Subject: Carton palletising robots for our depots

Dear design office,

We run the supply depots of the national health service. Lifting cartons onto pallets injures our staff, so we are preparing a framework tender for about 200 collaborative palletising robots a year. Each robot stands on its own control cabinet. It takes cartons from the end of a conveyor and stacks them on a pallet at either side.

Cartons measure 400 × 300 mm, are 150 to 300 mm high and weigh up to 20 kg. We need five a minute, two shifts a day. Pallets are 150 mm high and up to 1,200 × 1,200 mm, and the finished load may stand 2.4 m over the floor.

The lines change often. A forklift must be able to move the station; its forks are 150 mm wide, 60 mm thick and 540 mm apart between centres. The station may weigh 700 kg, take 1.9 × 1.5 m of floor and must pass a 3.0 m gate. We cannot drill the floors, so it has to stand free.

Each place has 230 V single phase, of which 3.5 kW is yours, and air at 6 bar through a 10 mm hose. Cardboard dust is everywhere and the machines are wiped down, so we ask for IP54. No cable or hose may hang where a stack can catch it.

People work beside the robot without a fence. ISO 10218 applies, with safety functions to PL d, and our area scanners must connect to it. The tool flange must be ISO 9409-1-50-4-M6, so that depots can buy other heads in open competition.

Bids that pass are ranked on price, so we expect a sound middle-priced machine. Our own mechanics must be able to change a single joint on site.

Kind regards,
Purchasing, Depot Equipment

# The design

**What the brief asks of the arm**

A pallet beside the base starts about 460 mm from the arm's axis. The centre of the farthest carton is then 1,570 mm out. The cups work from 300 mm over the floor (pallet and one low carton) to 2,450 mm (full load and 50 mm of clearance). The worst loads are 20 kg at full stretch for the shoulder, and the same load over the side for the feet.

**1. An arm, not a portal**

A portal over two 1,200 mm pallets and the base between them is over 3 m wide, and the floor allows 1.9 × 1.5 m. A six-axis arm stands between the pallets. Its links are 940 and 850 mm, so the reach from shoulder to wrist is 1,790 mm.

**2. A 600 mm lift under the arm**

On a fixed pedestal this arm covers 1.80 m of height at the far carton, and 2.15 m is needed. A fixed arm would have to be 1,890 mm long even when dead straight. That raises the shoulder's load from about 920 to 970 N m before the longer links' own weight, against a rating of 984 N m. The lift gives the height without loading the shoulder. It also sinks into the cabinet for travel: with the upper arm upright the station is then 2,607 mm high, and 3,207 mm with the lift up.

The column is a 150 × 150 × 8 mm steel tube with two size 25 rails. Its four carriages are 206 mm apart in height. The arm's tilt of 930 N m, and 1.96 kN of weight that the screw holds 172 mm aside, put (930 + 337) / 0.206 / 2 = 3.1 kN on each, against 26.5 kN.

The ball screw hangs from its fixed bearing at the top, so the weight pulls it straight and cannot buckle it.

**3. Standing free without ballast**

The feet stand 764 mm apart across the base and 1,555 mm along it. A further 100 kg of ballast would add only 100 × 9.81 × 0.382 = 375 N m and use up the weight limit. Instead the controller holds a loaded tool to 2 m/s and 2 m/s². I estimate 1,600 N m about the feet, where 1,830 N m would lift one. That margin is too thin beside people, so every station must get outriggers on its welded pads, sized for a stop on the brakes alone and kept within the 1.9 × 1.5 m, clear of the pallets.

The fork pockets cut the skirts, so deck, belly plate and skirts form a closed box that runs unbroken above both pockets.

**4. Torque, joint by joint**

Each joint has a frameless motor, a strain wave reducer on a crossed roller bearing, a spring-applied brake and its own drive board. Rated torque is motor × ratio × 0.75. Link weights are estimates.

- Base: 8.2 × 160 × 0.75 = 984 N m. Accelerating the carton takes 20 × 2 × 1.79 = 72 N m, and the arm about as much again. Tilt decides the bearing: about 930 of 1,130 N m.
- Shoulder: the same drive, asked for about 920 N m. This is the tightest joint.
- Elbow: 516 N m. Carton, head and both wrist joints ask about 35 × 9.81 × 0.85 = 292 N m, and the forearm about 30 more.
- Forearm roll: 150 N m. Its bearing sees about 360 N m of tilt, so it is the large type, for 580 N m.
- Wrist pitch and flange: 112 N m each. This is enough while the carton hangs level. Held out sideways, a 300 mm carton asks 20 × 9.81 × 0.554 = 109 N m before the head is counted, so the controller forbids that.
- Lift: 2π × 2.4 × 0.9 / 0.005 = 2.7 kN from a 750 W servo, against about 200 kg × 9.81 = 1.96 kN.

The upper arm is a Ø120 × 6 mm aluminium tube. At 920 N m it sees 16 MPa, and about 18 MPa across its row of screw holes. At a hole's edge it is some 50 MPa, against a fatigue strength of about 97 MPa for 6061-T6.

**5. Every line inside the arm**

Cores, bus cable and air hose run through the hollow shafts, with Ø26 mm bores as far as the elbow and Ø16 mm beyond. The hose drops from 10 to 8 mm there, because a 10 mm hose beside the 5.5 mm bus cable would leave 0.5 mm for twisting. Lines and hose part under every cap, so one joint comes off alone. Below the arm they hang in an energy chain behind the column.

**6. Holding the carton**

Eighteen Ø40 mm cups of 42 N give 756 N, and lifting at 2 m/s² takes 20 × 11.8 = 236 N. The outer cups decide, since a swinging carton tilts: I estimate 34 N on them in a controlled stop at 4 m/s². That is a factor of 1.2 where cartons call for 2, so the head needs fewer but larger cups on a wider body. The ejector's 92 Nl/min must still cover their leaks, now put at 90, and the shoulder can bear only (984 − 920) / (9.81 × 1.79) = 3.6 kg more.

The head hangs on a Ø32 × 4 mm stem. In each swing the carton alone bends its upper weld by 40 N × 0.412 m = 16.5 N m, which is 7.5 MPa each way or 15 MPa of range. I take about 10 MPa as the fatigue limit of such a weld in aluminium and 29 MPa in steel, so the stem is steel.

**7. Working beside people**

A safety controller reads the stop button, the stop and slow zones of two scanners and the limit switches. Two of the three contactors in series cut the 48 V to the motors, and all seven brakes close by spring. A trapped belly may bear only 110 N by ISO/TS 15066, so in the slow zone the limits are 250 mm/s and 110 N at the tool; 150 N would be over a third too much. The scanners are the depots' own, so the station's manual lays down that the stop zone covers wherever the arm could trap a head. At full stretch 110 N is only 110 × 1.79 = 197 N m at the shoulder, whose reducer can lose 8.2 × 160 × 0.25 = 328 N m, so the motor currents cannot be trusted to show it. Base and shoulder share that drive, and the elbow can lose 172 N m where 110 N gives only 94, so all three need torque sensors at their outputs. Each board has a second processor that reports speed and torque separately.

**8. Keeping dust out of a moving roof**

A shroud fills the roof's opening over the whole stroke with a 3 mm gap, and a rubber wiper closes that gap. Neither the arm's foot nor its cable cover overhangs the shroud, and the shoulder stays well over 100 mm above the roof, so the lift closes no gap on a finger. Lip seals, O-rings and foam gaskets close the joints.

**Making it, at 200 a year**

- Joint housings: A356, sand-cast round one core and then milled. Five patterns give 1,200 castings a year. Walls are 5 to 7 mm round the cored room and 8 to 12 mm in the branches behind their sockets.
- Caps: ABS, moulded, 3 mm thick with 1° of draft. The screw wells and bosses come with the moulding. Five moulds are a large outlay at this volume.
- Output flanges, motor cans and link fittings: turned aluminium.
- Base, mast and cabinet: laser-cut, folded and sawn steel, welded. The seats for rails and carriages are machined after welding, because welding moves them.
- Gripper body: an aluminium extrusion.
- Bought: reducers, motors, brakes, encoders, bearings, rails, ball screw, chain, switchgear, ejector and cups.

**Assembly and service**

1. Weld and coat the base, fit the feet and outriggers and bolt on the mast.
2. Fit rails, top and nut plate to the column, and screw its carriages to the mast.
3. Add screw, shelves, servo and shroud.
4. Wire the backplate on the bench and bolt it to the deck.
5. Lower the cabinet over the shroud and hang the doors.
6. Feed in the filled chain, then fit the arm's foot and its plug.
7. Build each joint's cartridge on the bench and slide it into its housing.
8. Join the arm from foot to wrist, threading the lines.
9. Fit the head, close the caps, test the stops and calibrate.

For service, a joint parts at its ring of radial screws. One screw stands 5° off its step, so the joint goes back one way only. The gap filler under a drive board has to be laid anew when the board is changed.

**Check against the brief**

Outriggers, larger head, torque sensors, pallet stops and the seals of the shroud's seams are not yet in the model below, and all of them hold up its release.

- 20 kg: not met until the head has its larger cups, whose leaks and weight are then to be checked. With the present head the shoulder needs 93 % of its rating, which is too close on estimated weights: the arm has to be weighed, and if it is heavier the shoulder needs a stronger motor. A start at full stretch takes it past that for a moment, within its 1,500 N m peak.
- Pallets and 2.4 m load: within reach, but clearance is not shown. At the lowest far carton the arm is stretched to 1,758 of 1,790 mm and has to move slowly there. The shoulder swings past a full stack with some 20 mm to spare, so the load must not overhang the pallet. Pallet stops are still to be drawn, and the play of pallet and cartons set against that gap.
- Five a minute: to be tested. Two swings of 2.2 s, four vertical moves of 1 s and 1 s of gripping make 9.4 s, or six a minute. At 250 mm/s a swing of some 2.5 m takes 10 s, so five a minute can hold only while nobody is in the slow zone. With someone there it is missed, as two swings alone take 20 s; we have to ask you how much of a shift that would be.
- Two shifts: to be tested for life.
- Floor: met without outriggers, 1,722 × 1,306 mm over their pads. That leaves the outriggers 178 mm in length and 97 mm on each side, to be checked.
- Gate: met at 2,607 mm, with the lift down.
- Forks: met, with pockets 224 × 78 mm at 544 mm centres.
- 700 kg: to be weighed with the outriggers and the larger head. The estimate without them is 520 kg, though a sum over the links comes nearer 590 kg.
- Free standing: not met until the outriggers are worked out, from the moment that a stop on the brakes alone puts on the feet; then to be tested. Without them it depends on the controller's limits, and a stop on the brakes alone is harsher than those. The 1,830 N m also count on the heavier mass of about 590 kg; at 520 kg no margin is left.
- 3.5 kW: not met at full load. The arm's 48 V × 50 A, the lift's 750 W and 240 W for control make 3,390 W, or about 3.8 kW with a tenth lost. The controller must cap arm and lift together, which is then to be measured.
- Air: the regulator needs about 5.2 of the 6 bar, to be tested.
- IP54, ISO 10218 and PL d: to be tested, once the 0.5 mm seams between the shroud's halves are sealed and the torque sensors fitted.
- No loose lines, standard flange: met, with the arm's lines inside it, and four M6 on a Ø50 mm circle round a Ø31.5 mm recess.
- Area scanners: met, with a socket for each of two, since one scanner cannot see past both stacks. Their stop and slow zones bring the safety controller to nine two-channel inputs; it has ten, where eight would fall one short.
- Changing a single joint on site: to be tested.
- Price: not costed.

The main weakness is the emergency case. A stop on the brakes alone at full speed can shed a carton, though not at slow-zone speed. The manual therefore has the slow zone extend 2 × √(2 × 2.45 / 9.81) = 1.4 m past the arm's reach, plus room for the carton's slide and for slowing down, both to be measured before release.

design.py (build123d, millimetres) builds the pieces and their assembly, and ends with product, the parts list, where each made piece names the folder of its shop programs. Part 1 of 5:

FILE: design.py
"""Six-axis collaborative carton palletizer, 20 kg, on a lifting column in a control cabinet."""
import math
from functools import cache
from types import SimpleNamespace as Sizes

from build123d import *


# ---------------------------------------------------------------- threads and fits
PITCH = {3: 0.5, 4: 0.7, 5: 0.8, 6: 1, 8: 1.25, 10: 1.5, 12: 1.75, 16: 2, 20: 2.5}
TAP_DRILL = {3: 2.5, 4: 3.3, 5: 4.2, 6: 5, 8: 6.8, 10: 8.5, 12: 10.2, 16: 14, 20: 17.5}
CLEAR = {3: 3.4, 4: 4.5, 5: 5.5, 6: 6.6, 8: 9, 10: 11, 12: 13.5, 16: 17.5}
HEAD = {3: 5.5, 4: 7, 5: 8.5, 6: 10, 8: 13, 10: 16, 12: 18, 16: 24}  # ISO 4762
KEY = {3: 2.5, 4: 3, 5: 4, 6: 5, 8: 6, 10: 8, 12: 10, 16: 14}
SUNK_HEAD, SUNK_BELOW = 2.24, 0.4  # ISO 10642 head over its thread; how far it lies under a round face
G1_8 = Sizes(d=9.73, pitch=0.907, drill=8.8)  # ISO 228
SLIP, BOND, LEAD_IN = 0.06, 0.08, 0.5  # play of a spigot, play of a bonded seat, chamfer of both
JOURNAL_TIGHT, RING_BOND, CLOSE = 0.01, 0.05, 0.03  # a bearing on its ground journal (k5) and bonded in its seat; play of an encoder's ring
FLOAT = 0.05  # play of a floating ring on its aluminium journal, half of which the hard anodising takes up
DOWEL_TIGHT, SLOT_PLAY, SLOT_SPARE = 0.01, 0.04, 2  # a dowel in its reducer; its play across the flange's slot and along it
EDGE_BREAK = 0.3  # on open edges of what is too large to tumble; laser-cut blanks are brushed to it before they are folded and coated
CLINCH = {4: Sizes(hole=5.4, d=7.9, h=2), 6: Sizes(hole=8.7, d=11, h=4)}  # self-clinching nuts
CORD, GROOVE_W, GROOVE_BACK, GLAND_H = 1.5, 2, 1.5, 1.2  # O-ring on each spigot, squeezed by a fifth

# ---------------------------------------------------------------- base
DECK_Z, DECK_T, BASE_LOW = 240, 8, 120
BASE_FRONT, BASE_REAR, BASE_W = -910, 797, 904
BAR_W, BAR_L, BAR_WALL, BAR_R = 180, 1276, 5, 7.5  # rear crossbar
BAR_X, BAR_H = BASE_REAR - BAR_W / 2, DECK_Z - BASE_LOW
BAR_HOLES, BAR_HOLE = ((-32, 545), (32, 545), (-32, 605)), 18  # for the pallet stop
SKIRT_H, SKIRT_L = DECK_Z - DECK_T - BASE_LOW, BASE_REAR - BAR_W - BASE_FRONT
CORNER_SEAM = 6  # the skirts stop short of the front, which leaves an open seam down each corner
POCKET_X, POCKET_W, POCKET_H, POCKET_T = (-270, 274), 224, 78, 5  # fork pockets
# Deck, belly plate and skirts close a box that runs unbroken over both fork pockets; two beams and the mast's pad stand inside it
BELLY_T, BELLY_Z, BELLY_L, BEAM_W, BEAM_WALL, BEAM_Y = 4, BASE_LOW + POCKET_H + POCKET_T, SKIRT_L - DECK_T, 50, 3, 185
BELLY_X, BEAM_H = BASE_FRONT + DECK_T + BELLY_L / 2, DECK_Z - DECK_T - BELLY_Z - BELLY_T
WELD_SLOT, WELD_PITCH, WELD_SLOTS, DRAIN_D, DRAINS = (60, 14), 120, 12, 16, (1400, 300, 2, 3)
PAD_L, PAD_W, PAD_T = 240, 300, BEAM_H
FOOT_PLATE, FOOT_PLATE_T, FOOT_INSET = (260, 140), 10, 62
FEET_X, FEET_Y, FEET_D, FEET_M, FEET_H = (BASE_FRONT + FOOT_INSET, BAR_X), 382, 140, 20, 150
STEM_HOLE, NUT_HOLE = FEET_M + 2, 40  # for a foot's stem, and for the nut that is welded over it
LUG, LUG_T, LUG_Y, LUG_HOLES = (96, 60), 15, 372, 48  # pads that outriggers bolt to

# ---------------------------------------------------------------- cabinet
CAB_FRONT, CAB_REAR, CAB_W, CAB_TOP, CAB_R, SHEET = -905, 365, 386, 1260, 50, 2
CAB_H = CAB_TOP - DECK_Z
SLOPE_X, SLOPE = -581, 45  # where the console leaves the roof, and its angle
ROOF_CUT = (-135, 285, 256)  # from x, to x, width: the lift's head passes here
PLUGS, PLUG_D = [(x, y) for x in (-525, -405) for y in (-105, 105)], 22
SCREEN, SCREEN_CUT, SCREEN_DOWN = (305, 246), (286, 227), 170
BUTTON_DOWN, BUTTON_PITCH, BUTTON_HOLE = 386, 80, 22.3  # IEC 60947-5-1
VENT, VENT_CUT, ISOLATOR_PLATE, ISOLATOR_SCREWS = 148, 125, 64, (48, 48)
SIDE_VENT, FRONT_VENT_Z, ISOLATOR = (-357, 1165), 347, (-543, 1164)
DOOR_W, DOOR_GAP, DOOR_T, DOOR_DEEP = 512, 3, 1.5, 17.2  # opening's width; the door is a pan
LIFT_DOOR = Sizes(x=61, z=750, h=918, side=-1, hinges=(-393, 0, 393), locks=(-250, 250), holes=(389, 421))
POWER_DOOR = Sizes(x=-540, z=600, h=618, side=1, hinges=(-240, 240), locks=(160,), holes=())  # far side
LOCK_X, LOCK_HOLE, PULL_X, PULL, PULL_CUT = -210, 22.5, -185, (40, 104), (34, 96)
HINGE_X, HINGE_OUT, HINGE_H, HINGE_T, HINGE_HOLES = DOOR_W / 2 - DOOR_GAP / 2, 7, 46, 5, (14, 13)
DOOR_HOLE, DOOR_HOLE_X = 3, 209  # beside the top hinge; the door hangs by them while it is coated
FRAME_LEG, DOOR_FOAM = 20, 4  # angle behind each opening
CLEAT, CLEAT_T, CLEAT_X, CLEAT_Y = 30, 3, (-850, CAB_REAR - SHEET - 32), 140  # floor angles
INLET_Z, SAFETY_Z = 340, 410
INLETS = {  # in the back: y, z, hole. All that is electric comes in on one side, and the air on the other
    "mains": (-130, INLET_Z, 28.5), "cell 1": (-70, INLET_Z, 16.5), "cell 2": (-20, INLET_Z, 16.5), "scanner 1": (-70, SAFETY_Z, 16.5), "scanner 2": (-130, SAFETY_Z, 16.5), "outer stop": (-20, SAFETY_Z, 16.5),
    "air": (60, 620, 20.5), "release": (150, 1150, BUTTON_HOLE), "release key": (150, 1090, BUTTON_HOLE)}
REGULATOR_AT, VALVE_AT, AIR_HOLES = (130, 520), (110, 760), 60  # on the back: the filter and its water bowl outside, the valve inside
EARTH_DOOR, EARTH_BACK, EARTH_MAST = (HINGE_X - 50, -190), (135, 880), (0, 430)  # weld studs
REGULATOR, VALVE = (44, 90, 50, 70), (32, 90, 40, 40)  # width, height, depth, bowl or coil

# Backplate and what it carries: place (x, z), width, height, depth
PLATE_X, PLATE_Y, PLATE_W, PLATE_H, PLATE_T, PLATE_FOLD = -520, -100, 560, 660, 2.5, 40
PLATE_BOLTS, PLATE_STUD, EAR, EAR_T = (-220, 0, 220), (160, 485), 8, 2
STAY_L, STAY_LEG, STAY_HOLE, STAY_SCREWS = 50, 30, 17, [(x, PLATE_H - 18) for x in (-240, 206)]  # two stays tie its top to the cabinet's wall
STAY_W = CAB_W / 2 - SHEET + PLATE_Y - PLATE_T
UNITS = {
    "Drive supply": Sizes(at=(-110, 115), size=(278, 178, 64), holes=(298, 120)),
    "Line filter": Sizes(at=(170, 185), size=(100, 55, 45), holes=(120, 0)),
    "Precharge resistor": Sizes(at=(170, 117), size=(50, 16, 16), holes=(66, 0)),
    "Brake resistor": Sizes(at=(170, 55), size=(135, 40, 20), holes=(150, 0)),
    "Robot controller": Sizes(at=(-130, 315), size=(220, 140, 70), holes=(236, 100)),
    "Lift drive": Sizes(at=(90, 350), size=(55, 170, 150), holes=(0, 198)),
    "Buffer battery": Sizes(at=(205, 350), size=(85, 150, 110), holes=(0, 178)),
}
DIN_W, DIN_H, DIN_END = 35, 7.5, 7  # EN 60715 rail, and its screws from its ends
DIN_RAILS = {"Mounting rail": Sizes(at=(0, 580), l=530), "Terminal rail": Sizes(at=(-115, 465), l=300)}
ROW_PITCH, ROW_COUNT = 6.2, 24  # each terminal has two clamps, and each clamp takes one wire
MODULES = {  # on each rail: places on the plate, width, height, depth
    "Mounting rail": {
        "Circuit breaker": Sizes(at=(-228,), size=(36, 82, 70)),
        "Arm breaker": Sizes(at=(-184,), size=(45, 82, 70)),
        "Brake breaker": Sizes(at=(-150,), size=(18, 82, 70)),
        "Contactor": Sizes(at=(-115, -67, -19), size=(45, 78, 86)),
        "Safety controller": Sizes(at=(52,), size=(90, 100, 114)),
        "Control supply": Sizes(at=(122,), size=(40, 125, 113)),
        "Arm converter": Sizes(at=(163,), size=(32, 125, 102)),
        "IO module": Sizes(at=(206,), size=(45, 100, 68))},
    "Terminal rail": {
        "Terminal row": Sizes(at=(-175,), size=(ROW_COUNT * ROW_PITCH, 48, 46)),
        "Bus socket": Sizes(at=(-72,), size=(45, 56, 46)),
        "Voltage relay": Sizes(at=(-36,), size=(18, 56, 60))}}

# ---------------------------------------------------------------- lift
STROKE, FACING = 600, 2  # every seat of mast and column is milled so deep after welding
# Past each end of the stroke come the limit switch, then the rubber, and only CRUSH further anything hard.
TRIP, OVERRUN, CRUSH = 7, 10, 15
COLUMN, COLUMN_WALL, COLUMN_R, COLUMN_X, COLUMN_LOW = 150, 8, 16, -35, 304
HEAD_PLATE, HEAD_T, TOP_T, SKIN = 230, 15, 14, 0.5  # the seats of the column's top and of the nut plate are milled so deep into both faces
TOP_LOW, TOP_SEAT_X = CAB_TOP - TOP_T, HEAD_PLATE / 2 + 4
# Two cleats are welded across each end of the tube, and are faced from the side as the column lies; top and nut plate are bolted and dowelled to them.
END_CLEAT = Sizes(w=45, t=23, seat=36, bolts=(100, 90), dowel=(10, 24), sink=(20, 13))
COLUMN_L = TOP_LOW - COLUMN_LOW - 2 * END_CLEAT.t
# The shroud fills the roof's opening over the whole stroke and nothing on the lift overhangs it, so that no gap opens or closes.
SHROUD_GAP, SHROUD_T, SHROUD_SEAM, SHROUD_H = 3, 3, 0.5, STROKE + 40
SHROUD_X, SHROUD_L, SHROUD_W = (ROOF_CUT[0] + ROOF_CUT[1]) / 2, ROOF_CUT[1] - ROOF_CUT[0] - 2 * SHROUD_GAP, ROOF_CUT[2] - 2 * SHROUD_GAP
SHROUD_SCREWS, WIPER_W, WIPER_T, WIPER_TIGHT = ((-165, -55, 55, 165), 40), 20, 2, 0.4
RAIL = Sizes(l=930, w=23, h=22, waist=16.6, pitch=60, count=16, sink=9, low=310, top=40, block=(84, 58, 48), holes=35, y=46)
BED_W, BED_T, BED_Y, BED_PIN, BED_PINS = 32, 14, 43, 5, (-420, 0, 420)  # both rails lie in one plane, each against three pins
RAIL_X, CARRIAGE_Z, SHIM_T = COLUMN_X + COLUMN / 2 + BED_T, (972, 1178), 1  # the shelves' shims are picked in tenths to suit the welded mast
MAST_Y, MAST_T, MAST_FRONT, MAST_REAR, MAST_TOP = 86, 12, -110, 225, 1220
MAST_FOOT, MAST_FOOT_T, MAST_WEB_T = (-125, 240, 300), 15, 20
MAST_LOW, WEB_X, WEB_SEAT_Z, WEB_SLOT = DECK_Z + MAST_FOOT_T, RAIL_X + RAIL.top - FACING, 925, (114, 932)
MAST_BOLTS = [(x, y) for x in (-96, -32, 32, 96) for y in (-125, 125)]
NUT_PLATE, NUT_PLATE_T, TONGUE = (COLUMN_X - 80, WEB_X - 4, 160), 24, (212, 108)  # from x, to x, width; to x, width
NUT_BLOCK = Sizes(l=92, w=126, h=28, r=8, sink=11)  # the nut's flange lies in it, and the upper buffers land on it
NUT_SEAT = COLUMN_LOW + NUT_BLOCK.h - NUT_BLOCK.sink
# Within CRUSH the lower four buffers bear 19 kN and the upper four 12, against the drive's 7 kN peak.
BUFFER_H, BUFFER_ROOM = 30, 8
LOW_BUFFER = Sizes(d=50, m=10, stud=28, at=[(x, y) for x in (COLUMN_X, 50) for y in (-36, 36)])
HIGH_BUFFER = Sizes(d=40, m=8, stud=18, at=[(x, y) for x in (-24, 24) for y in (-45, 45)])
NUT = Sizes(d=40, l=51, flange=62, t=10, flats=48, pcd=51, angles=(0, 45, 135, 180, 225, 315))
# The nut's grease port lies in its flange's rim (DIN 69051-5). Its nipple stands in a notch of the block and points up at the mast's window.
GREASE = Sizes(m=6, angle=-22.5, thread=8, tilt=50, notch=Sizes(out=45, w=34, deep=14))
SHELF_W, SHELF_T, SHELF_Y, SHELF_SCREWS = 100, 20, MAST_Y - SHIM_T, (-32, 32)
SHELF_Z = [COLUMN_LOW + NUT_BLOCK.h + STROKE + OVERRUN + BUFFER_H + rise for rise in (0, 96)]
SUPPORT = Sizes(pilot=57, deep=30, square=68, t=22, pcd=70, journal=20, long=64, end=17)  # FK20
SCREW_X, SCREW_D, SCREW_LEAD, SCREW_TOP = 172, 25, 5, SHELF_Z[0] + SHELF_T - SUPPORT.deep
SCREW_L = SCREW_TOP - MAST_LOW
# Bearing 6003, bonded in the mast's foot once the screw is in line. It hangs on a circlip till then; the journal (g6) slides in it as the screw grows.
TAIL = Sizes(bore=17, d=35, w=10, seat=35.25, play=0.012, room=0.6, end=2.5)
TAIL_CLIP = Sizes(bore=16.2, t=1, groove=1.1, back=2.3, lug=(3.4, 3.8), hole=1.7, gap=3.3)  # DIN 471
SERVO = Sizes(square=80, pilot=70, pcd=90, t=8, l=130, shaft=19, shaft_l=35)
SWITCH_GAP, SWITCH_Y = 2, 71  # half of the switches' reach
SWITCH_Z = (COLUMN_LOW - NUT_PLATE_T - TRIP, COLUMN_LOW + STROKE + TRIP)
SERVO_CABLE, SIGNAL_CABLE, SERVO_CABLE_Y, MAST_CLAMP, MAST_CLAMP_Z = 9, 4.5, 81, (32, 16, 15), (620, 850, 1070)  # both run down the mast's rear edge
# An energy chain hangs between the column's top and the cabinet's back, with the shroud's edge inside its bend. The lines lie side by side in it.
CHAIN = Sizes(w=48, h=23, inside=(38, 18), r=50, pitch=30, bend_z=520, fixed=(828, 1158), bracket=(38, 100, 10), screws=84)
LOOP_OFF, LANES = 14, {"hose": 13, "bus": 3, "minus": -5, "plus": -13.5}
LOOP_X, ENTRY_H, ENTRY_CUT = CAB_REAR - SHEET - LOOP_OFF - 2 * CHAIN.r, 12, (30, 68)  # the arm's plug passes this cut in the column's top
BOX_X, BOX_W, BOX_H, BOX_TOP = (108, 277), 210, 54, 1331  # cover over the cable outlet
TRAY_X, TRAY_Z, TRAY_T, TRAY_SCREWS, TRAY_NOTCH = (122, 272), CAB_TOP + SKIN, 3, [(180, -80), (180, 80)], (45, 106)
BOX_SCREW = (158, 1298)

# ---------------------------------------------------------------- arm
FOOT_Z = CAB_TOP + HEAD_T
FOOT_SQUARE, FOOT_T, FOOT_D, FOOT_H, FOOT_ROOM, FOOT_BOLTS, FOOT_DOWEL = 210, 25, 200, 115, 172, 170, 95
FOOT_PIN, FOOT_PIN_DEEP = 8, 12  # the foot's dowels
CONNECTOR = Sizes(x=91, flat=28, flange=(81, 27, 4), cut=(58, 22), screws=(72, 17), collar=(63, 27, 22), hood=46)  # on a flat of the foot, under the cover
UPPER_ARM, FOREARM = 940, 850
CAP_WALL, CAP_DRAFT, SEAM, CAP_FOAM, LUG_ANGLE, SPOT, LUG_UNDER = 3, 1, 1, 1.5, 35, 13, 10
BROW_FOAM, BROW_GAP, BROW_DRAFT = 3, 1.8, 0.5
EFFICIENCY, RING_H, SET_SCREW_ANGLE, ZERO_HOLE, CONE_TIP = 0.75, 8, 240, 2, 0.5  # of a warm reducer; the output encoder's ring and its hole in the tube
OUT_Z, PILOT, BEARING_W, TUBE_BEARING_W, INPUT_SEAL = -3, 2.5, 7, 4, (12, 5)
SNAP_T, SNAP_GROOVE, KEEPER_ANGLE = 1.5, 1.6, 90  # what locks the rotor's bearing
BOARD_T, UPPER_POST, READER_H, BLOCK_THREAD, GAP_PAD = 1.6, 15, 3, 7.5, (1.5, 0.8)  # the pad's thickness, as dispensed and as it cures under the board
TERMINAL_HOLE, MINUS_HOLE = 4.3, 5.3  # minus alone has an M5 screw, which no plus lug takes
RETAINER_T, TAB_H, GROMMET_LIP, TIE, TIE_Z = 2, 11, 1.5, (3.6, 1), 6
TAB_DROP = {"Large": 2, "Small": 0}  # tabs and ties stay under the hose's bend
POST_ANGLE, BRAKE_ANGLE, BRIDGE_ANGLE, LEAD_ANGLE, LEAD_STEP, BRAKE_LEAD_ANGLE, REAR_WALL = 30, 60, 330, 10, 7.5, 235, 11
FEED_D, HOSE_D = 10, 8  # polyurethane air hose: 10 x 7.5 from the regulator to the elbow, and 8 x 6 through the small joints
UNION = {FEED_D: (17, 26), HOSE_D: (14, 22)}  # body and leg of a push-in elbow for each
BUS_D, SENSOR_D = 5.5, 3  # four-pair bus cable, the vacuum sensor's lead
BEND = 3.05  # the least radius of each, in diameters
BOARD_PLUGS = {  # on top of a board, for the cores that come through the joint's tube and those that come through its branch
    "Large": Sizes(tube={"plus": (-50, 11), "minus": (-52, -3), "fused": (-51, -16), "bus": (-39, -14)},
                   branch={"plus": (-54, 11), "minus": (-56, -3), "bus": (-28, 38)}),
    "Small": Sizes(tube={"plus": (-34, 6), "minus": (-34, 1), "bus": (-30, -12), "sensor": (-23, -26)},
                   branch={"plus": (-12, 32), "minus": (-17, 32), "bus": (19, 23)})}
IN_TUBE = {"Large": {"hose": (6.5, 0), "plus": (-2, 7.5), "minus": (-7, 1), "bus": (-2, -6.5)},
           "Small": {"hose": (3.7, 0), "plus": (-2.4, 5.2), "minus": (-5.2, 2.6), "bus": (-4.2, -2.6)}}

# What lies behind a reducer, in two sizes: cable tube, rotor shaft, motor, brake, encoders, board, heat block, cores
LARGE = Sizes(name="Large", tube=30, tube_d=32, tube_bore=26, tube_bearing=37, bore=34, spigot=38, pcd=48, screw=(5, 25), wave_t=16, cavity=60, hub=72,
              collar=76, journal=50, bearing=65, seat=48, flat=1.5, motor=115, gap=87, winding=6.5, rim=2.8, can_wall=5, brake=88, brake_h=20,
              brake_pcd=78, fix=4, brake_screw=30, ring=62, post_pcd=102, post=35, board=124, notch=(46, 19), rpm=3200, dowel=(6, 16),
              block=Sizes(w=46, foot=(45, 59), top=(37.5, 48.5), screws=(53, 9)), tabs={"branch": 64, "tube": 43},
              lead_r=50.5, lead_hole=5.5, lead=4.8, phase_r=54, phase_pitch=15, core=6.2, hose=FEED_D, snap=(48.8, 53.4), keeper=(90, 2))
SMALL = Sizes(name="Small", tube=18, tube_d=20, tube_bore=16, tube_bearing=24, bore=21, spigot=23, pcd=30, screw=(3, 20), wave_t=14, cavity=37, hub=40,
              collar=44, journal=30, bearing=42, seat=28, flat=1, motor=70, gap=51, winding=5, rim=2, can_wall=4, brake=54, brake_h=16,
              brake_pcd=48, fix=3, brake_screw=25, ring=38, post_pcd=61, post=30, board=82, notch=(28.5, 10), rpm=3600, dowel=(4, 12),
              block=Sizes(w=28, foot=(27.5, 38.5), top=(24.5, 32), screws=(35.3, 6)), tabs={"branch": 41.6, "tube": 30.5},
              lead_r=30.5, lead_hole=3, lead=2.4, phase_r=36.5, phase_pitch=3.5, core=3, hose=HOSE_D, snap=(29.2, 33.8), keeper=(56, 1.5))


def drive_sizes(**given):
    """A joint's cartridge along its axis: z = 0 is the housing's output end, and z rises toward the cap."""
    g = Sizes(**given)
    g.rated = round(g.motor_nm * g.ratio * EFFICIENCY)
    g.mouth = g.od + 1
    g.flange_z = g.seal_w + 2 + g.screw[0]
    g.can_z = g.flange_z + g.flange_t
    g.seat_z = g.can_z + g.can_t
    g.back_z = g.can_z + g.depth
    g.stack_z = g.back_z + 3 + g.tail.winding
    g.bearing_z = g.stack_z + g.stack + g.tail.winding + 3
    g.rear_z = g.bearing_z + REAR_WALL
    g.board_z = g.rear_z + g.tail.post
    g.shaft_end = g.board_z - READER_H - 0.5
    g.ring_z = g.board_z + BOARD_T + READER_H + 0.5
    g.retainer_z = g.board_z + BOARD_T + UPPER_POST
    g.tube_z = (OUT_Z - g.web, g.ring_z + RING_H + 1)
    return g


# Reducer, motor stack, brake and output flange of each size. mean and peak are the torques that the teeth may carry, and each brake
# slips under that peak. race is the output bearing's outside, and moment the tilt that it may carry in running and at rest: 20 kg at full reach
# put 930 N m on the base's and 360 N m on the forearm's, so these two sizes have the large bearing.
SIZE_50 = drive_sizes(name="Shoulder", size=50, ratio=160, mean=1090, peak=1500, moment=(1130, 8400), grams=10500, tail=LARGE, stack=50, motor_nm=8.2,
                      motor_grams=(1800, 710), brake_nm=9, od=214, flange_t=16, pcd=200, screw=(8, 40), race=184, body=152, depth=44, out=158, out_pcd=130,
                      out_n=12, out_screw=(10, 25), can=160, can_t=8, bulkhead=18, seal=200, seal_w=6, web=12, neck_d=200, neck=28, turn=180)
SIZE_40 = drive_sizes(name="Elbow", size=40, ratio=160, mean=580, peak=800, moment=(450, 1150), grams=5000, tail=LARGE, stack=25, motor_nm=4.3,
                      motor_grams=(920, 367), brake_nm=5, od=160, flange_t=14, pcd=144, screw=(6, 35), race=122, body=122, depth=36, out=108, out_pcd=84,
                      out_n=12, out_screw=(8, 20), can=129, can_t=6, bulkhead=16, seal=146, seal_w=5, web=10, neck_d=146, neck=25, turn=270)
SIZE_32 = drive_sizes(name="Roll", size=32, ratio=160, mean=280, peak=390, moment=(580, 2400), grams=3400, tail=SMALL, stack=18, motor_nm=1.25,
                      motor_grams=(270, 112), brake_nm=1.5, od=142, flange_t=11, pcd=132, screw=(5, 25), race=121, body=104, depth=32, out=102, out_pcd=62,
                      out_n=8, out_screw=(6, 16), can=110, can_t=5, bulkhead=12, seal=130, seal_w=5, web=8, neck_d=130, neck=30)
SIZE_25 = drive_sizes(name="Wrist", size=25, ratio=120, mean=140, peak=200, moment=(155, 310), grams=1500, tail=SMALL, stack=18, motor_nm=1.25,
                      motor_grams=(270, 112), brake_nm=1.5, od=106, flange_t=9, pcd=96, screw=(4, 20), race=80, body=80, depth=27, out=68, out_pcd=50,
                      out_n=8, out_screw=(5, 16), can=85, can_t=4, bulkhead=10, seal=97, seal_w=5, web=7, neck_d=100, neck=20, turn=90)

# Sockets by which the links join: outside, bore, spigot's length and wall, radial screws, their distance from the face
SOCKET_L = Sizes(d=204, bore=184, deep=22, wall=12, count=12, screw=(6, 20), back=10)
SOCKET_M = Sizes(d=158, bore=144, deep=19, wall=10, count=10, screw=(5, 16), back=9)
SOCKET_R = Sizes(d=146, bore=132, deep=19, wall=10, count=10, screw=(5, 16), back=9)
SOCKET_F = Sizes(d=102, bore=88, deep=18, wall=7, count=10, screw=(5, 16), back=9)
SOCKET_S = Sizes(d=100, bore=88, deep=16, wall=8, count=6, screw=(4, 12), back=8)
KEYED = 5  # one screw of each socket stands so many degrees off its step, so that a link fits one way only

# Housings: an oval of radius r drawn out by "oval" away from the branch, which points along +y at height "branch"
SHOULDER = Sizes(name="Shoulder", drive=SIZE_50, socket=SOCKET_L, r=115, oval=28, l=256, wall=7, branch=122, reach=138, cap=18, slant=19, crown=16, screw=4, brow=0)
ELBOW = Sizes(name="Elbow", drive=SIZE_40, socket=SOCKET_M, r=85, oval=42, l=218, wall=6, branch=100, reach=106, cap=22, slant=12, crown=14, screw=4, brow=0)
ROLL = Sizes(name="Roll", drive=SIZE_32, socket=SOCKET_R, r=76, oval=22, l=224, wall=5, branch=96, reach=100, cap=42, slant=21, crown=13, screw=4, brow=0)
PITCHER = Sizes(name="Wrist", drive=SIZE_25, socket=SOCKET_S, r=57, oval=32, l=186, wall=5, branch=82, reach=96, cap=42, slant=16, crown=10, screw=3, brow=0)
HAND = Sizes(name="Hand", drive=SIZE_25, socket=SOCKET_S, r=57, oval=36, l=186, wall=5, branch=82, reach=88, cap=42, slant=16, crown=10, screw=3, brow=40)
BLEND, NOSE_R = 4, 2
SOCKET_STEP = 2  # a branch is cored so much under its socket's radius from end to end, which leaves the casting an even wall

# Link tubes and the collars that they are bonded and screwed into. The bond's gap takes up the drawn tube's tolerance, and a jig holds both collars in line.
UPPER = Sizes(d=120, wall=6, collar=132, deep=50, count=8, screw=(5, 12), back=36)
FORE = Sizes(d=86, wall=5, collar=102, deep=38, count=6, screw=(4, 12), back=28)
ROOT_H, ROOT_RIM, FLARE_H, FORE_ROOT, FORE_HEAD, TUBE_BOND = 88, 12, 47, 42, 74, 0.7
UPPER_L = UPPER_ARM - SHOULDER.reach - ELBOW.reach - 2 * (ROOT_H - UPPER.deep)
FORE_L = FOREARM - ROLL.branch - SIZE_32.neck - PITCHER.reach - FORE_ROOT - FORE_HEAD + 2 * FORE.deep
TOOL = Sizes(d=98, h=30, taper=(10, 72), face=63, pcd=50, recess=31.5, deep=6, pin=6)  # ISO 9409-1-50-4-M6: boss 63 h8, recess 31.5 H7

# ---------------------------------------------------------------- vacuum head
STEM_D, STEM_WALL, STEM_H, STEM_FLANGE, STEM_FLANGE_H, STEM_IN = 32, 4, 198, 72, 30, 15
STEM_FOOT, STEM_FOOT_T, STEM_BOLTS, STEM_COLLAR, STEM_COLLAR_T = (90, 140), 12, (60, 110), 66, 10
GRIP_W, GRIP_H, GRIP_L, GRIP_CAP, GRIP_SEAL, GRIP_FLOOR, GRIP_SCREWS = 130, 50, 300, 10, 0.8, 8, (114, 34)
GRIP_RIB, STEM_THREAD = (14, 7), 10  # ribs in the chamber keep the stem's screws out of the vacuum
GRIP_GROOVE, TOP_GROOVE, GRIP_NOTCH = 7.5, 43, 6  # two grooves run along each side and along the top, and on through the caps
EJECTOR = Sizes(w=88, h=22, back=40, front=-20, neck=20, neck_h=3, exhaust=20, screws=[(0, 20), (0, 60)])  # hangs by its back between the chamber's ribs
CUP_GRID, CUP_D, CUP_H, CUP_HEX = (44, 54, 3, 6), 40, 39, 5

UP, DOWN = (Align.CENTER, Align.CENTER, Align.MIN), (Align.CENTER, Align.CENTER, Align.MAX)
CORNER = (Align.MIN, Align.MIN, Align.MIN)


# ================================================================ sketches and features that many pieces share
def polar(r, angle):
    return r * math.cos(math.radians(angle)), r * math.sin(math.radians(angle))


def circle(pcd, count, start=0):
    return [polar(pcd / 2, start + k * 360 / count) for k in range(count)]


def grid(dx, dy, nx=2, ny=2):
    nx, ny = nx if dx else 1, ny if dy else 1
    return [((i - (nx - 1) / 2) * dx, (k - (ny - 1) / 2) * dy) for i in range(nx) for k in range(ny)]


def at_height(points, z):
    return [(x, y, z) for x, y in points]


def frame(origin, z, x):
    return Plane(origin, x_dir=x, z_dir=z).location


def radial(d, z, count, keyed=0):
    """Places round a cylinder, half a step off the x axis, each with its z pointing outward; the first is moved on by keyed."""
    points = [polar(d / 2, 180 / count + keyed)] + circle(d, count, 180 / count)[1:]
    return [frame((x, y, z), (x, y, 0), (0, 0, 1)) for x, y in points]


def turned(*corners):
    """Half section of a round piece from its corners (diameter, z) or (diameter, z, chamfer)."""
    spots, points = [Vector(c[0] / 2, c[1]) for c in corners], []
    for k, (spot, corner) in enumerate(zip(spots, corners)):
        sides = (spots[k - 1], spots[(k + 1) % len(spots)])
        points += [spot + (side - spot).normalized() * corner[2] for side in sides] if len(corner) > 2 else [spot]
    with BuildSketch(Plane.XZ) as section:
        with BuildLine():
            Polyline(*points, close=True)
        make_face()
    return section.sketch


def ring(bore, d, z0, z1):
    return turned((bore, z0), (d, z0), (d, z1), (bore, z1))


def drilled_depth(m, depth):
    return depth + 2.5 * PITCH[m]


@cache
def blind_thread(m, depth):
    """A tapped blind hole going down from z = 0, with the drill's run-out and point."""
    d, deep = TAP_DRILL[m], drilled_depth(m, depth)
    with BuildPart() as hole:
        revolve(turned((0, 0), (m, 0), (m, -depth), (d, -depth), (d, -deep), (0, -deep - 0.3 * d)), Axis.Z)
    return hole.part


@cache
def sunk_hole(m, depth):
    """Seat of an ISO 10642 screw in a round wall, going down from z = 0."""
    d = SUNK_HEAD * m + 2 * SUNK_BELOW
    with BuildPart() as hole:
        revolve(turned((0, 0.3), (d + 0.6, 0.3), (CLEAR[m], (CLEAR[m] - d) / 2), (CLEAR[m], -depth), (0, -depth)), Axis.Z)
    return hole.part


def fold(edge, outward, length, height, t, r):
    """A flange that rises from a sheet lying on z = 0; edge is the middle of its outer face, seen from above."""
    way = Vector(*outward)
    with BuildPart() as flange:
        with BuildSketch(Plane(Vector(*edge), x_dir=way, z_dir=way.cross(Vector(0, 0, 1)))):
            with Locations((-r - t, r + t)):
                Circle(r + t)
                Circle(r, mode=Mode.SUBTRACT)
                Rectangle(r + t, r + t, align=(Align.MIN, Align.MAX), mode=Mode.INTERSECT)
            with Locations((0, r + t)):
                Rectangle(t, height - r - t, align=(Align.MAX, Align.MIN))
        extrude(amount=length / 2, both=True)
    return flange.part


def break_edges(sheet, t, size, welded=lambda middle: False):
    """Chamfers both sides of the cuts through a sheet t thick, except round holes and welded cuts; with size 0 it stays as the laser leaves it."""
    across = lambda e: abs(e.length - t) < 0.01
    if size:
        cuts = [face for face in sheet.faces() if any(map(across, face.edges())) and not welded(face.center())]
        chamfer({e for face in cuts for e in face.edges() if not across(e) and not e.is_closed}, size)


# ================================================================ joint housings and caps
def oval(h, inset=0, z=0):
    with BuildSketch(Plane.XY.offset(z)) as outline:
        with Locations((0, -h.oval / 2)):
            SlotCenterToCenter(h.oval, 2 * (h.r - inset), rotation=90)
    return outline.sketch


def seam_z(h, y):
    return h.l - h.cap - (h.r - y) * math.tan(math.radians(h.slant))


def seam(h, lift=0):
    """The slanted plane on which the cap ends; the housing's rim lies SEAM under it."""
    return Plane((0, 0, seam_z(h, 0)), x_dir=(1, 0, 0), z_dir=(0, *polar(1, 90 + h.slant))).offset(lift)


def lugs(h):
    """The cap's screws: x, y and the height of the spot face, two near the branch and two far from it; and the posts' length."""
    x, y = polar(h.r - h.wall - SPOT / 2 - 0.5, LUG_ANGLE)
    near = round(seam_z(h, y) - 5)
    post = 5 * math.ceil((near - seam_z(h, -h.oval - y) + 5) / 5)
    return [(x, y, near), (-x, y, near), (x, -h.oval - y, near - post), (-x, -h.oval - y, near - post)], post


def branch_plane(h, y):
    return Plane((0, y, h.branch), x_dir=(1, 0, 0), z_dir=(0, 1, 0))


def socket_screws(s, d=None):
    """Radial screws of a socket whose face is z = 0 and whose bore goes down."""
    return radial(d or s.d, -s.back, s.count, KEYED)


def cap_body(h, inset=0):
    low = seam_z(h, -h.r - h.oval) - 1
    with BuildPart() as cap:
        extrude(oval(h, inset, low), h.l - inset - low, taper=CAP_DRAFT)
        fillet(cap.edges().group_by(Axis.Z)[-1], h.crown - inset)
    return cap.part


def behind_brow(h, y):
    with BuildPart() as block:
        with Locations((0, y, 0)):
            Box(4 * h.r, 4 * h.r, 2 * h.l, align=(Align.CENTER, Align.MAX, Align.MIN))
    return block.part


def over_rim(h, stock=0):
    """All that the cap and its gasket take from the housing; the hand's housing keeps a brow on its branch side."""
    with BuildPart() as room:
        with Locations(seam(h, stock - SEAM)):
            Box(4 * h.r, 5 * h.r, h.l, align=UP)
        if h.brow:
            add(behind_brow(h, h.brow - stock), mode=Mode.INTERSECT)
    return room.part


def housing_skin(h, stock=0):
    with BuildPart() as skin:
        extrude(oval(h, z=-stock), h.l + stock)
        fillet(skin.edges().group_by(Axis.Z)[-1], h.crown)
        with BuildSketch(branch_plane(h, 0)):
            Circle(h.socket.d / 2)
        extrude(amount=h.reach + stock)
        saddle = [e for e in skin.edges() if e.geom_type == GeomType.BSPLINE]
        fillet(saddle, BLEND)
        add(over_rim(h, stock), mode=Mode.SUBTRACT)
    return skin.part


def housing_room(h):
    """The cored room behind the bulkhead, with the branch's passage, the pocket beside the reducer and the cap's lugs."""
    g, floor = h.drive, h.drive.seat_z + h.drive.bulkhead
    barrel = max(g.mouth / 2 + h.wall, h.r - h.wall + 2)
    with BuildPart() as passage:
        with BuildSketch(branch_plane(h, 0)):
            Circle(h.socket.bore / 2 - SOCKET_STEP)
        extrude(amount=h.reach + 10)
        Cylinder(barrel, floor, align=UP, mode=Mode.SUBTRACT)
    with BuildPart() as room:
        extrude(oval(h, h.wall, floor), h.l - h.wall - floor)
        fillet(room.edges().group_by(Axis.Z)[-1], h.crown - h.wall)
        with BuildSketch(Plane.XY.offset(h.wall)) as pocket:
            add(oval(h, h.wall + 0.5))
            Circle(barrel, mode=Mode.SUBTRACT)
            Rectangle(1.45 * h.r, 4 * h.r, mode=Mode.INTERSECT)
            fillet([v for v in pocket.vertices() if abs(v.X) > 0.7 * h.r], 4)
        extrude(amount=floor - h.wall)
        add(passage.part)
        for x, y, z in lugs(h)[0]:
            outward = math.degrees(math.atan2(y if y > 0 else y + h.oval, x))
            with BuildSketch(Plane.XY.offset(z - LUG_UNDER)):
                with Locations(Location((x, y), outward) * Pos(SPOT / 2, 0)):
                    SlotCenterToCenter(SPOT, 2 * h.screw + 3)
            extrude(amount=h.l, mode=Mode.SUBTRACT)
    return room.part


def housing(h):
    g, s = h.drive, h.socket
    with BuildPart() as case:
        add(housing_skin(h))
        chamfer(case.faces().sort_by(Axis.Z)[0].edges(), NOSE_R)
        add(housing_room(h), mode=Mode.SUBTRACT)
        # mouth for seal and reducer flange, seat, and pilot bore of the motor can
        revolve(turned((0, 0), (g.mouth + 2 * LEAD_IN, 0), (g.mouth, LEAD_IN), (g.mouth, g.seat_z), (g.can + 2 * LEAD_IN, g.seat_z),
                       (g.can, g.seat_z + LEAD_IN), (g.can, g.seat_z + g.bulkhead), (0, g.seat_z + g.bulkhead)), Axis.Z, mode=Mode.SUBTRACT)
        with Locations(*at_height(circle(g.pcd, 12, 15), g.seat_z)):
            Cylinder(g.screw[0] / 2, g.bulkhead, align=UP, mode=Mode.SUBTRACT)
        with Locations(branch_plane(h, h.reach)):
            Cylinder(s.bore / 2, s.deep + 1, align=DOWN, mode=Mode.SUBTRACT)
            Cone(s.bore / 2, s.bore / 2 + LEAD_IN, LEAD_IN, align=DOWN, mode=Mode.SUBTRACT)
            with Locations(*socket_screws(s)):
                add(sunk_hole(s.screw[0], (s.d - s.bore) / 2 + 2), mode=Mode.SUBTRACT)
        with Locations(*lugs(h)[0]):
            Cylinder(SPOT / 2, 20, align=UP, mode=Mode.SUBTRACT)
            Cylinder(h.screw / 2, LUG_UNDER, align=DOWN, mode=Mode.SUBTRACT)
    return case.part


def cap_wells(h):
    """The four holes in which the cap's screws sit."""
    z, bore = lugs(h)[0][0][2], HEAD[h.screw] + 0.7
    with BuildPart() as wells:
        for x, y, _ in lugs(h)[0]:
            with Locations((x, y, z)):
                Cylinder(CLEAR[h.screw] / 2, CAP_WALL, align=UP)
            with BuildSketch(Plane.XY.offset(z + CAP_WALL)):
                with Locations((x, y)):
                    Circle(bore / 2)
            extrude(amount=h.l - z, taper=-CAP_DRAFT)
    return wells.part


def cap_end(h):
    """Where the hand's cap stops at the brow's gasket, with its draft."""
    return Plane((0, h.brow - BROW_GAP, seam_z(h, h.brow)), x_dir=(1, 0, 0), z_dir=(0, *polar(1, 180 + BROW_DRAFT)))


def cap_bosses(h):
    z = lugs(h)[0][0][2]
    with BuildPart() as bosses:
        with BuildSketch(Plane.XY.offset(z)):
            with Locations(*[(x, y) for x, y, _ in lugs(h)[0]]):
                Circle(HEAD[h.screw] / 2 + 2)
        extrude(amount=h.l - z, taper=-CAP_DRAFT)
        add(cap_body(h, 1), mode=Mode.INTERSECT)
    return bosses.part


def cap(h):
    with BuildPart() as shell:
        add(cap_body(h))
        add(cap_body(h, CAP_WALL), mode=Mode.SUBTRACT)
        split(bisect_by=seam(h), keep=Keep.TOP)
        if h.brow:
            split(bisect_by=cap_end(h), keep=Keep.TOP)
        add(cap_bosses(h))
        add(cap_wells(h), mode=Mode.SUBTRACT)
    return shell.part


def cap_gasket(h):
    """Foam strip on the rim, drawn at its free thickness."""
    stretch = 1 / math.cos(math.radians(h.slant))
    with BuildPart() as gasket:
        with BuildSketch():
            for inset, mode in ((0.6, Mode.ADD), (h.wall - 0.3, Mode.SUBTRACT)):
                r = h.r - inset
                with BuildSketch(mode=mode):
                    with Locations((0, 0), (0, -h.oval * stretch)):
                        Ellipse(r, r * stretch)
                    Rectangle(2 * r, h.oval * stretch, align=(Align.CENTER, Align.MAX))
            if h.brow:
                with Locations((0, (h.brow - 0.5) * stretch)):
                    Rectangle(4 * h.r, h.r, align=(Align.CENTER, Align.MIN), mode=Mode.SUBTRACT)
        extrude(amount=CAP_FOAM)
    return gasket.part


def make_brow_gasket():
    """Foam arch between the hand's cap and the brow of its housing, drawn at its free thickness."""
    h = HAND
    across = lambda r: math.sqrt(r ** 2 - h.brow ** 2)
    flat, spring = across(h.r - h.crown), h.l - h.crown - seam_z(h, h.brow)
    with BuildPart() as gasket:
        with BuildSketch():
            for inset, mode in ((0.4, Mode.ADD), (h.wall, Mode.SUBTRACT)):
                half, rise = across(h.r - inset), h.crown - inset
                with BuildSketch(mode=mode):
                    with Locations((-flat, spring), (flat, spring)):
                        Ellipse(half - flat, rise)
                    Rectangle(2 * half, spring, align=(Align.CENTER, Align.MIN))
                    Rectangle(2 * flat, spring + rise, align=(Align.CENTER, Align.MIN))
        extrude(amount=BROW_FOAM)
    return gasket.part


# ================================================================ inside a joint
def can_section(g):
    t, stack_end, outside = g.tail, g.stack_z + g.stack, g.tail.motor + 2 * g.tail.can_wall
    return turned((g.body, g.can_z, LEAD_IN), (g.od, g.can_z, LEAD_IN), (g.od, g.seat_z, 1), (g.can - SLIP, g.seat_z), (g.can - SLIP, g.back_z + 6, 1),
                  (outside, g.back_z + 6), (outside, g.rear_z, 1), (t.bearing - 6, g.rear_z, LEAD_IN), (t.bearing - 6, g.bearing_z + BEARING_W),
                  (t.bearing + RING_BOND, g.bearing_z + BEARING_W), (t.bearing + RING_BOND, g.bearing_z, LEAD_IN), (t.motor - 3, g.bearing_z), (t.motor - 3, stack_end),
                  (t.motor + BOND, stack_end), (t.motor + BOND, g.back_z + 1, LEAD_IN), (g.body, g.back_z + 1))


def lead_holes(t):
    return [polar(t.lead_r, LEAD_ANGLE + k * LEAD_STEP) for k in (-1, 0, 1)]


def block_screws(t):
    out, aside = t.block.screws
    return [tuple(Vector(out, side * aside).rotate(Axis.Z, BRIDGE_ANGLE))[:2] for side in (-1, 1)]


def keeper_screws(t):
    return circle(t.brake_pcd, 3, KEEPER_ANGLE)


def rear_threads(t):
    return circle(t.brake_pcd, 3, BRAKE_ANGLE) + keeper_screws(t) + circle(t.post_pcd, 3, POST_ANGLE)


def bearing_keeper(t):
    """Holds the outer ring against the can's shoulder, so that the wave generator's thrust meets metal both ways."""
    with BuildPart() as keeper:
        with BuildSketch():
            Circle(t.keeper[0] / 2)
            Circle(t.bearing / 2 - 2, mode=Mode.SUBTRACT)
            with Locations(*keeper_screws(t)):
                Circle(CLEAR[t.fix] / 2, mode=Mode.SUBTRACT)
        extrude(amount=t.keeper[1])
    return keeper.part


def motor_can(g):
    t = g.tail
    with BuildPart() as can:
        revolve(can_section(g), Axis.Z)
        with Locations(*at_height(circle(g.pcd, 12, 15), g.can_z)):
            Cylinder(CLEAR[g.screw[0]] / 2, g.can_t, align=UP, mode=Mode.SUBTRACT)
        with Locations(*at_height(rear_threads(t), g.bearing_z)):
            Cylinder(t.fix / 2, REAR_WALL, align=UP, mode=Mode.SUBTRACT)
        with Locations(*at_height(lead_holes(t), g.bearing_z)):  # each phase lead leaves by a hole of its own
            Cylinder(t.lead_hole / 2, REAR_WALL, align=UP, mode=Mode.SUBTRACT)
        with Locations(*at_height(block_screws(t), g.rear_z)):
            add(blind_thread(t.fix, BLOCK_THREAD), mode=Mode.SUBTRACT)
    return can.part


def shaft_section(g, stock=0):
    """From the face that meets the wave generator, so that joints with one motor share the shaft. The cable tube's bearing is bonded in its far end."""
    t, z = g.tail, g.back_z + 2
    rotor, bearing, end = g.stack_z - 2 - z, g.bearing_z - z, g.shaft_end - z
    journal, seat = t.journal + JOURNAL_TIGHT + stock, t.tube_bearing + CLOSE - stock
    return turned((t.bore, -2), (t.spigot - 0.04, -2, 0.3), (t.spigot - 0.04, 0), (t.collar, 0, LEAD_IN), (t.collar, rotor), (t.hub - BOND, rotor),
                  (t.hub - BOND, rotor + g.stack + 4, LEAD_IN), (t.journal + 4, rotor + g.stack + 4), (t.journal + 4, bearing), (journal, bearing),
                  (journal, bearing + REAR_WALL + 1, 0.4), (t.seat - CLOSE, bearing + REAR_WALL + 1), (t.seat - CLOSE, end, 0.3),
                  (seat, end, 0.3), (seat, end - TUBE_BEARING_W), (t.tube_bearing - 2.6, end - TUBE_BEARING_W), (t.bore, end - TUBE_BEARING_W - 1))


def snap_groove(g):
    """Its ring shuts the bearing's inner ring in against the shaft's shoulder."""
    z = g.bearing_z + BEARING_W - g.back_z - 2
    return ring(g.tail.snap[0], g.tail.journal + 1, z, z + SNAP_GROOVE)


def rotor_thread(t):
    return t.screw[1] - t.wave_t + 1.5


def rotor_shaft(g):
    t = g.tail
    with BuildPart() as shaft:
        revolve(shaft_section(g), Axis.Z)
        revolve(snap_groove(g), Axis.Z, mode=Mode.SUBTRACT)
        with Locations(*[frame(p, (0, 0, -1), (1, 0, 0)) for p in circle(t.pcd, 6)]):
            add(blind_thread(t.screw[0], rotor_thread(t)), mode=Mode.SUBTRACT)
        with Locations((t.seat / 2 - t.flat, -t.seat / 2, g.rear_z - g.back_z - 1)):  # the flat drives the brake's hub and the encoder's ring
            Box(t.seat, t.seat, t.post, align=CORNER, mode=Mode.SUBTRACT)
    return shaft.part


def flange_hub(g):
    """Corners that all output flanges share: bore for the cable tube, pilot on the reducer, and the seal's track."""
    top = g.seal_w + 1
    return [(g.tail.tube + BOND, OUT_Z, LEAD_IN), (g.out + SLIP, OUT_Z), (g.out + SLIP, OUT_Z + PILOT, LEAD_IN), (g.race + 2, OUT_Z + PILOT),
            (g.race + 2, top, LEAD_IN), (g.seal, top, 0.8)] + ([(g.seal, -1), (g.neck_d, -1, 0.4)] if g.neck_d > g.seal + 1 else [])


def spigot(s, z):
    return [(s.bore - SLIP, z), (s.bore - SLIP, z - s.deep, 1), (s.bore - 2 * s.wall, z - s.deep, LEAD_IN)]


def groove(s, z):
    """For the O-ring of a spigot whose shoulder is at z: it enters last, and never passes the screws' holes."""
    return ring(s.bore - 2 * GLAND_H, s.bore, z - GROOVE_BACK - GROOVE_W, z - GROOVE_BACK)


def output_section(g, s):
    floor = OUT_Z - g.web
    return turned(*flange_hub(g), (g.neck_d, -g.neck, LEAD_IN), *spigot(s, -g.neck), (s.bore - 2 * s.wall, floor), (g.tail.tube + BOND, floor, LEAD_IN))


def output_screws(g):
    return circle(g.out_pcd, g.out_n, 180 / g.out_n)


def output_dowel(g):
    """It is pressed into the reducer, between two screws, and clocks the flange."""
    return Pos(g.out_pcd / 2, 0, OUT_Z)


def dowel_slot(g):
    """It points at the axis, so that the pilot alone centres the flange."""
    d = g.tail.dowel[0]
    with BuildSketch(Plane(output_dowel(g))) as slot:
        SlotOverall(d + SLOT_SPARE, d + SLOT_PLAY)
    return slot.sketch


def spigot_screws(g, s, d=None):
    """The flange is turned so that its keyed screw meets that of the next housing."""
    return [Pos(0, 0, -g.neck) * Rot(0, 0, g.turn) * place for place in socket_screws(s, d or s.bore)]


def flange_holes(g):
    with BuildPart() as holes:
        with Locations(*at_height(output_screws(g), OUT_Z)):
            Cylinder(CLEAR[g.out_screw[0]] / 2, g.web, align=DOWN)
        extrude(dowel_slot(g), -g.web)
    return holes.part

def output_flange(g, s):
    with BuildPart() as flange:
        revolve(output_section(g, s), Axis.Z)
        revolve(groove(s, -g.neck), Axis.Z, mode=Mode.SUBTRACT)
        add(flange_holes(g), mode=Mode.SUBTRACT)
        with Locations(*spigot_screws(g, s)):
            Cylinder(s.screw[0] / 2, 2 * s.wall + 2, mode=Mode.SUBTRACT)
    return flange.part


def tube_section(g):
    """One end is bonded in the flange up to its shoulder; the other slides through its bearing, floats in it, and carries the output encoder's ring."""
    t, (low, high), journal = g.tail, g.tube_z, g.shaft_end - TUBE_BEARING_W - 1
    return turned((t.tube_bore, low, 0.4), (t.tube, low, 0.3), (t.tube, OUT_Z), (t.tube_d, OUT_Z), (t.tube_d, journal),
                  (t.tube - FLOAT, journal), (t.tube - FLOAT, high, 0.4), (t.tube_bore, high, 0.4))


def zero_hole(g):
    return Pos(0, 0, g.ring_z) * set_screw_place(g.tail) * Pos(0, 0, -8)


def cable_tube(g):
    with BuildPart() as tube:
        revolve(tube_section(g), Axis.Z)
        with Locations(zero_hole(g)):  # the ring's cone-pointed screw finds its zero and its air gap here
            Hole(ZERO_HOLE / 2, 4)
    return tube.part


def bundle(t, side):
    """What is tied side by side to a tab of the retainer."""
    return {"plus": t.core, "minus": t.core, **({"hose": t.hose} if side == "branch" else {}), "bus": BUS_D}


def tab(t, side):
    """The middle of a tab's outer face, with x outward."""
    return Rot(0, 0, 90 if side == "branch" else 180) * Pos(t.tabs[side], 0)


def retainer(t):
    """A star on the three posts, with a grommet's hole and two tabs to tie the cores to."""
    hub = t.tube_bore / 2 + 9
    with BuildPart() as star:
        with BuildSketch() as outline:
            Circle(hub)
            with PolarLocations(t.post_pcd / 4, 3, POST_ANGLE):
                SlotCenterToCenter(t.post_pcd / 2, 2 * t.fix + 3)
            for side in t.tabs:
                with Locations(tab(t, side) * Pos(-2 * RETAINER_T, 0)):
                    Rectangle(t.tabs[side] - 2 * RETAINER_T, sum(bundle(t, side).values()), align=(Align.MAX, Align.CENTER))
            Circle(t.tube_bore / 2 + 2, mode=Mode.SUBTRACT)
            with PolarLocations(t.post_pcd / 2, 3, POST_ANGLE):
                Circle(CLEAR[t.fix] / 2, mode=Mode.SUBTRACT)
        extrude(amount=RETAINER_T)
        for side in t.tabs:
            with Locations(tab(t, side)):
                add(fold((0, 0), (1, 0), sum(bundle(t, side).values()), TAB_H - TAB_DROP[t.name], RETAINER_T, RETAINER_T))
    return star.part


def board_outline(t):
    with BuildSketch() as outline:
        Circle(t.board / 2)
        with Locations(Rot(0, 0, LEAD_ANGLE) * Pos(t.notch[0], 0)):  # the phase leads come up here, so the board lifts off past them
            RectangleRounded(t.board, t.notch[1], 3, align=(Align.MIN, Align.CENTER), mode=Mode.SUBTRACT)
        if t is SMALL:  # room for the lugs of the wrist's caps
            with Locations(*[(x, y) for x, y, _ in lugs(PITCHER)[0][:2]]):
                Circle(SPOT / 2, mode=Mode.SUBTRACT)
        Circle(t.bore / 2, mode=Mode.SUBTRACT)
        with PolarLocations(t.post_pcd / 2, 3, POST_ANGLE):
            Circle((t.fix + 0.3) / 2, mode=Mode.SUBTRACT)
    return outline.sketch


def terminals():
    """The large board's screw terminals. The lugs of both trunk cores go under one screw, so the trunk's current stays off the board."""
    plugs = BOARD_PLUGS["Large"]
    places = {kind: tuple((a + b) / 2 for a, b in zip(plugs.tube[kind], plugs.branch.get(kind, plugs.tube[kind]))) for kind in ("plus", "minus", "fused")}
    return places | {phase: tuple((Rot(0, 0, BRIDGE_ANGLE) * Pos(LARGE.phase_r, -k * LARGE.phase_pitch)).position)[:2] for k, phase in zip((-1, 0, 1), "UVW")}


def drive_board(t):
    with BuildPart() as board:
        extrude(board_outline(t), BOARD_T)
        if t is LARGE:
            for kind, place in terminals().items():
                with Locations(place):
                    Hole((MINUS_HOLE if kind == "minus" else TERMINAL_HOLE) / 2)
    return board.part


def block_levels(t):
    """Underside of a heat block's nose, seat of its screws, and its top."""
    return t.brake_h + 1, t.brake_screw - 1.5 * t.fix, t.post - GAP_PAD[1]


def heat_block(t):
    """Stands on the motor can beside the brake, and takes the bridge's heat from the board's underside; x points outward."""
    b, (nose, seat, top) = t.block, block_levels(t)
    with BuildPart() as block:
        with BuildSketch(Plane.XZ):
            Polygon((b.foot[0], 0), (b.foot[1], 0), (b.foot[1], seat), (b.top[1], seat), (b.top[1], top), (b.top[0], top), (b.top[0], nose), (b.foot[0], nose), align=None)
        extrude(amount=b.w / 2, both=True)
        with Locations((b.screws[0], 0, seat)), GridLocations(0, 2 * b.screws[1], 1, 2):
            Hole(CLEAR[t.fix] / 2, seat)
    return block.part


# ================================================================ foot and links
FOOT_FLAT = frame((CONNECTOR.x, 0, FOOT_T + CONNECTOR.flat / 2), (1, 0, 0), (0, 1, 0))


def foot_screws():
    return [Pos(0, 0, FOOT_H + SIZE_50.neck) * place for place in spigot_screws(SIZE_50, SOCKET_L, FOOT_D)]


def foot_section():
    s = SOCKET_L
    return turned((FOOT_ROOM, 0, 1), (FOOT_D, 0), (FOOT_D, FOOT_H, LEAD_IN), (s.bore, FOOT_H, LEAD_IN), (s.bore, FOOT_H - s.deep - 1), (FOOT_ROOM, FOOT_H - s.deep - 1))


def foot_slot():
    """For the second dowel: it points at the first, which alone places the foot."""
    with BuildSketch() as slot:
        with Locations((0, -FOOT_DOWEL)):
            SlotOverall(FOOT_PIN + SLOT_SPARE, FOOT_PIN + SLOT_PLAY, rotation=90)
    return slot.sketch


def make_arm_foot():
    s = SOCKET_L
    with BuildPart() as foot:
        with BuildSketch():
            RectangleRounded(FOOT_SQUARE, FOOT_SQUARE, 8)
            Circle(FOOT_D / 2 - 2, mode=Mode.SUBTRACT)
        extrude(amount=FOOT_T)
        revolve(foot_section(), Axis.Z)
        with GridLocations(FOOT_BOLTS, FOOT_BOLTS, 2, 2):
            Cylinder(CLEAR[12] / 2, FOOT_T, align=UP, mode=Mode.SUBTRACT)
        with Locations((0, FOOT_DOWEL)):  # a hole and a slot for the dowels
            Cylinder(FOOT_PIN / 2 + 0.01, FOOT_PIN_DEEP, align=UP, mode=Mode.SUBTRACT)
        extrude(foot_slot(), FOOT_PIN_DEEP, mode=Mode.SUBTRACT)
        with Locations(*foot_screws()):
            add(sunk_hole(s.screw[0], (FOOT_D - s.bore) / 2 + 2), mode=Mode.SUBTRACT)
        with Locations(FOOT_FLAT):
            Box(FOOT_D, CONNECTOR.flat, FOOT_D, align=UP, mode=Mode.SUBTRACT)
            with Locations(*grid(*CONNECTOR.screws)):
                add(blind_thread(3, 8), mode=Mode.SUBTRACT)
        with BuildSketch(Plane(FOOT_FLAT)):
            RectangleRounded(*CONNECTOR.cut, 5)
        extrude(amount=FOOT_ROOM - FOOT_D, mode=Mode.SUBTRACT)
    return foot.part


def collar(tube, end, groove):
    """Corners of a collar that takes a link tube from above: a band, a shallow step, the mouth and the tube's seat."""
    return [(tube.collar, groove, EDGE_BREAK), (tube.collar - 1.6, groove), (tube.collar - 1.6, end, 1), (tube.d + TUBE_BOND, end, LEAD_IN), (tube.d + TUBE_BOND, end - tube.deep)]


def fitting_section(s, tube, end, outside):
    bore = tube.d - 2 * tube.wall
    room = s.bore - 2 * s.wall
    inside = [(bore, end - tube.deep), (bore, end - tube.deep - 5), (room, 6)] if room > bore else [(room, end - tube.deep)]
    return turned(*spigot(s, 0)[::-1], *outside, *collar(tube, end, end - tube.back + 12), *inside)


def root_section():
    return fitting_section(SOCKET_L, UPPER, ROOT_H, [(SOCKET_L.d, 0, LEAD_IN), (SOCKET_L.d, ROOT_RIM), (UPPER.collar, FLARE_H - 2)])


def head_section():
    return fitting_section(SOCKET_M, UPPER, ROOT_H, [(SOCKET_M.d, 0, LEAD_IN), (SOCKET_M.d, 4), (UPPER.collar, FLARE_H - 2)])


def wrist_collar_section():
    return fitting_section(SOCKET_S, FORE, FORE_HEAD, [(FORE.collar, 0, 1)])


def collar_screws(tube, end):
    return radial(tube.collar, end - tube.back, tube.count)


def link_fitting(section, s, tube, end):
    with BuildPart() as fitting:
        revolve(section, Axis.Z)
        revolve(groove(s, 0), Axis.Z, mode=Mode.SUBTRACT)
        with Locations(*socket_screws(s, s.bore)):
            Cylinder(s.screw[0] / 2, 2 * s.wall + 2, mode=Mode.SUBTRACT)
        with Locations(*collar_screws(tube, end)):
            add(sunk_hole(tube.screw[0], (tube.collar - tube.d) / 2 + 2), mode=Mode.SUBTRACT)
    return fitting.part


def make_upper_arm_root():
    return link_fitting(root_section(), SOCKET_L, UPPER, ROOT_H)


def make_upper_arm_head():
    return link_fitting(head_section(), SOCKET_M, UPPER, ROOT_H)


def make_forearm_head():
    return link_fitting(wrist_collar_section(), SOCKET_S, FORE, FORE_HEAD)


def forearm_root_section():
    return fitting_section(SOCKET_F, FORE, FORE_ROOT, [(FORE.collar, 0, 0.4)])


def make_forearm_root():
    return link_fitting(forearm_root_section(), SOCKET_F, FORE, FORE_ROOT)


def roll_flange_section():
    g, s, floor = SIZE_32, SOCKET_F, OUT_Z - SIZE_32.web
    return turned(*flange_hub(g), (g.neck_d, -7, 1), (s.d + 6, -7), (s.d, -14), (s.d, -g.neck, 0.4), (s.bore, -g.neck, LEAD_IN), (s.bore, floor), (g.tail.tube + BOND, floor, LEAD_IN))


ROLL_SOCKET = frame((0, 0, -SIZE_32.neck), (0, 0, -1), (1, 0, 0))


def make_roll_output_flange():
    """The forearm comes out of its socket, which frees the joint's screws."""
    s = SOCKET_F
    with BuildPart() as flange:
        revolve(roll_flange_section(), Axis.Z)
        add(flange_holes(SIZE_32), mode=Mode.SUBTRACT)
        with Locations(ROLL_SOCKET), Locations(*socket_screws(s)):
            add(sunk_hole(s.screw[0], (s.d - s.bore) / 2 + 2), mode=Mode.SUBTRACT)
    return flange.part


def tube_screws(tube, length):
    return radial(tube.d, tube.deep - tube.back, tube.count) + radial(tube.d, length - tube.deep + tube.back, tube.count)


def link_tube(tube, length):
    with BuildPart() as link:
        revolve(ring(tube.d - 2 * tube.wall, tube.d, 0, length), Axis.Z)
        with Locations(*tube_screws(tube, length)):
            Cylinder(tube.screw[0] / 2, 2 * tube.wall + 2, mode=Mode.SUBTRACT)
    return link.part


def make_upper_arm_tube():
    return link_tube(UPPER, UPPER_L)


def make_forearm_tube():
    return link_tube(FORE, FORE_L)


def tool_flange_section():
    g, shoulder, boss = SIZE_25, TOOL.deep - TOOL.h, TOOL.face - 0.02
    return turned(*flange_hub(g)[:6], (g.seal, -1), (TOOL.d, -1), (TOOL.d, shoulder + TOOL.taper[0]), (TOOL.taper[1], shoulder), (boss, shoulder), (boss, -TOOL.h, LEAD_IN),
                  (TOOL.recess, -TOOL.h, LEAD_IN), (TOOL.recess, TOOL.deep - TOOL.h), (g.tail.tube + BOND, TOOL.deep - TOOL.h, LEAD_IN))
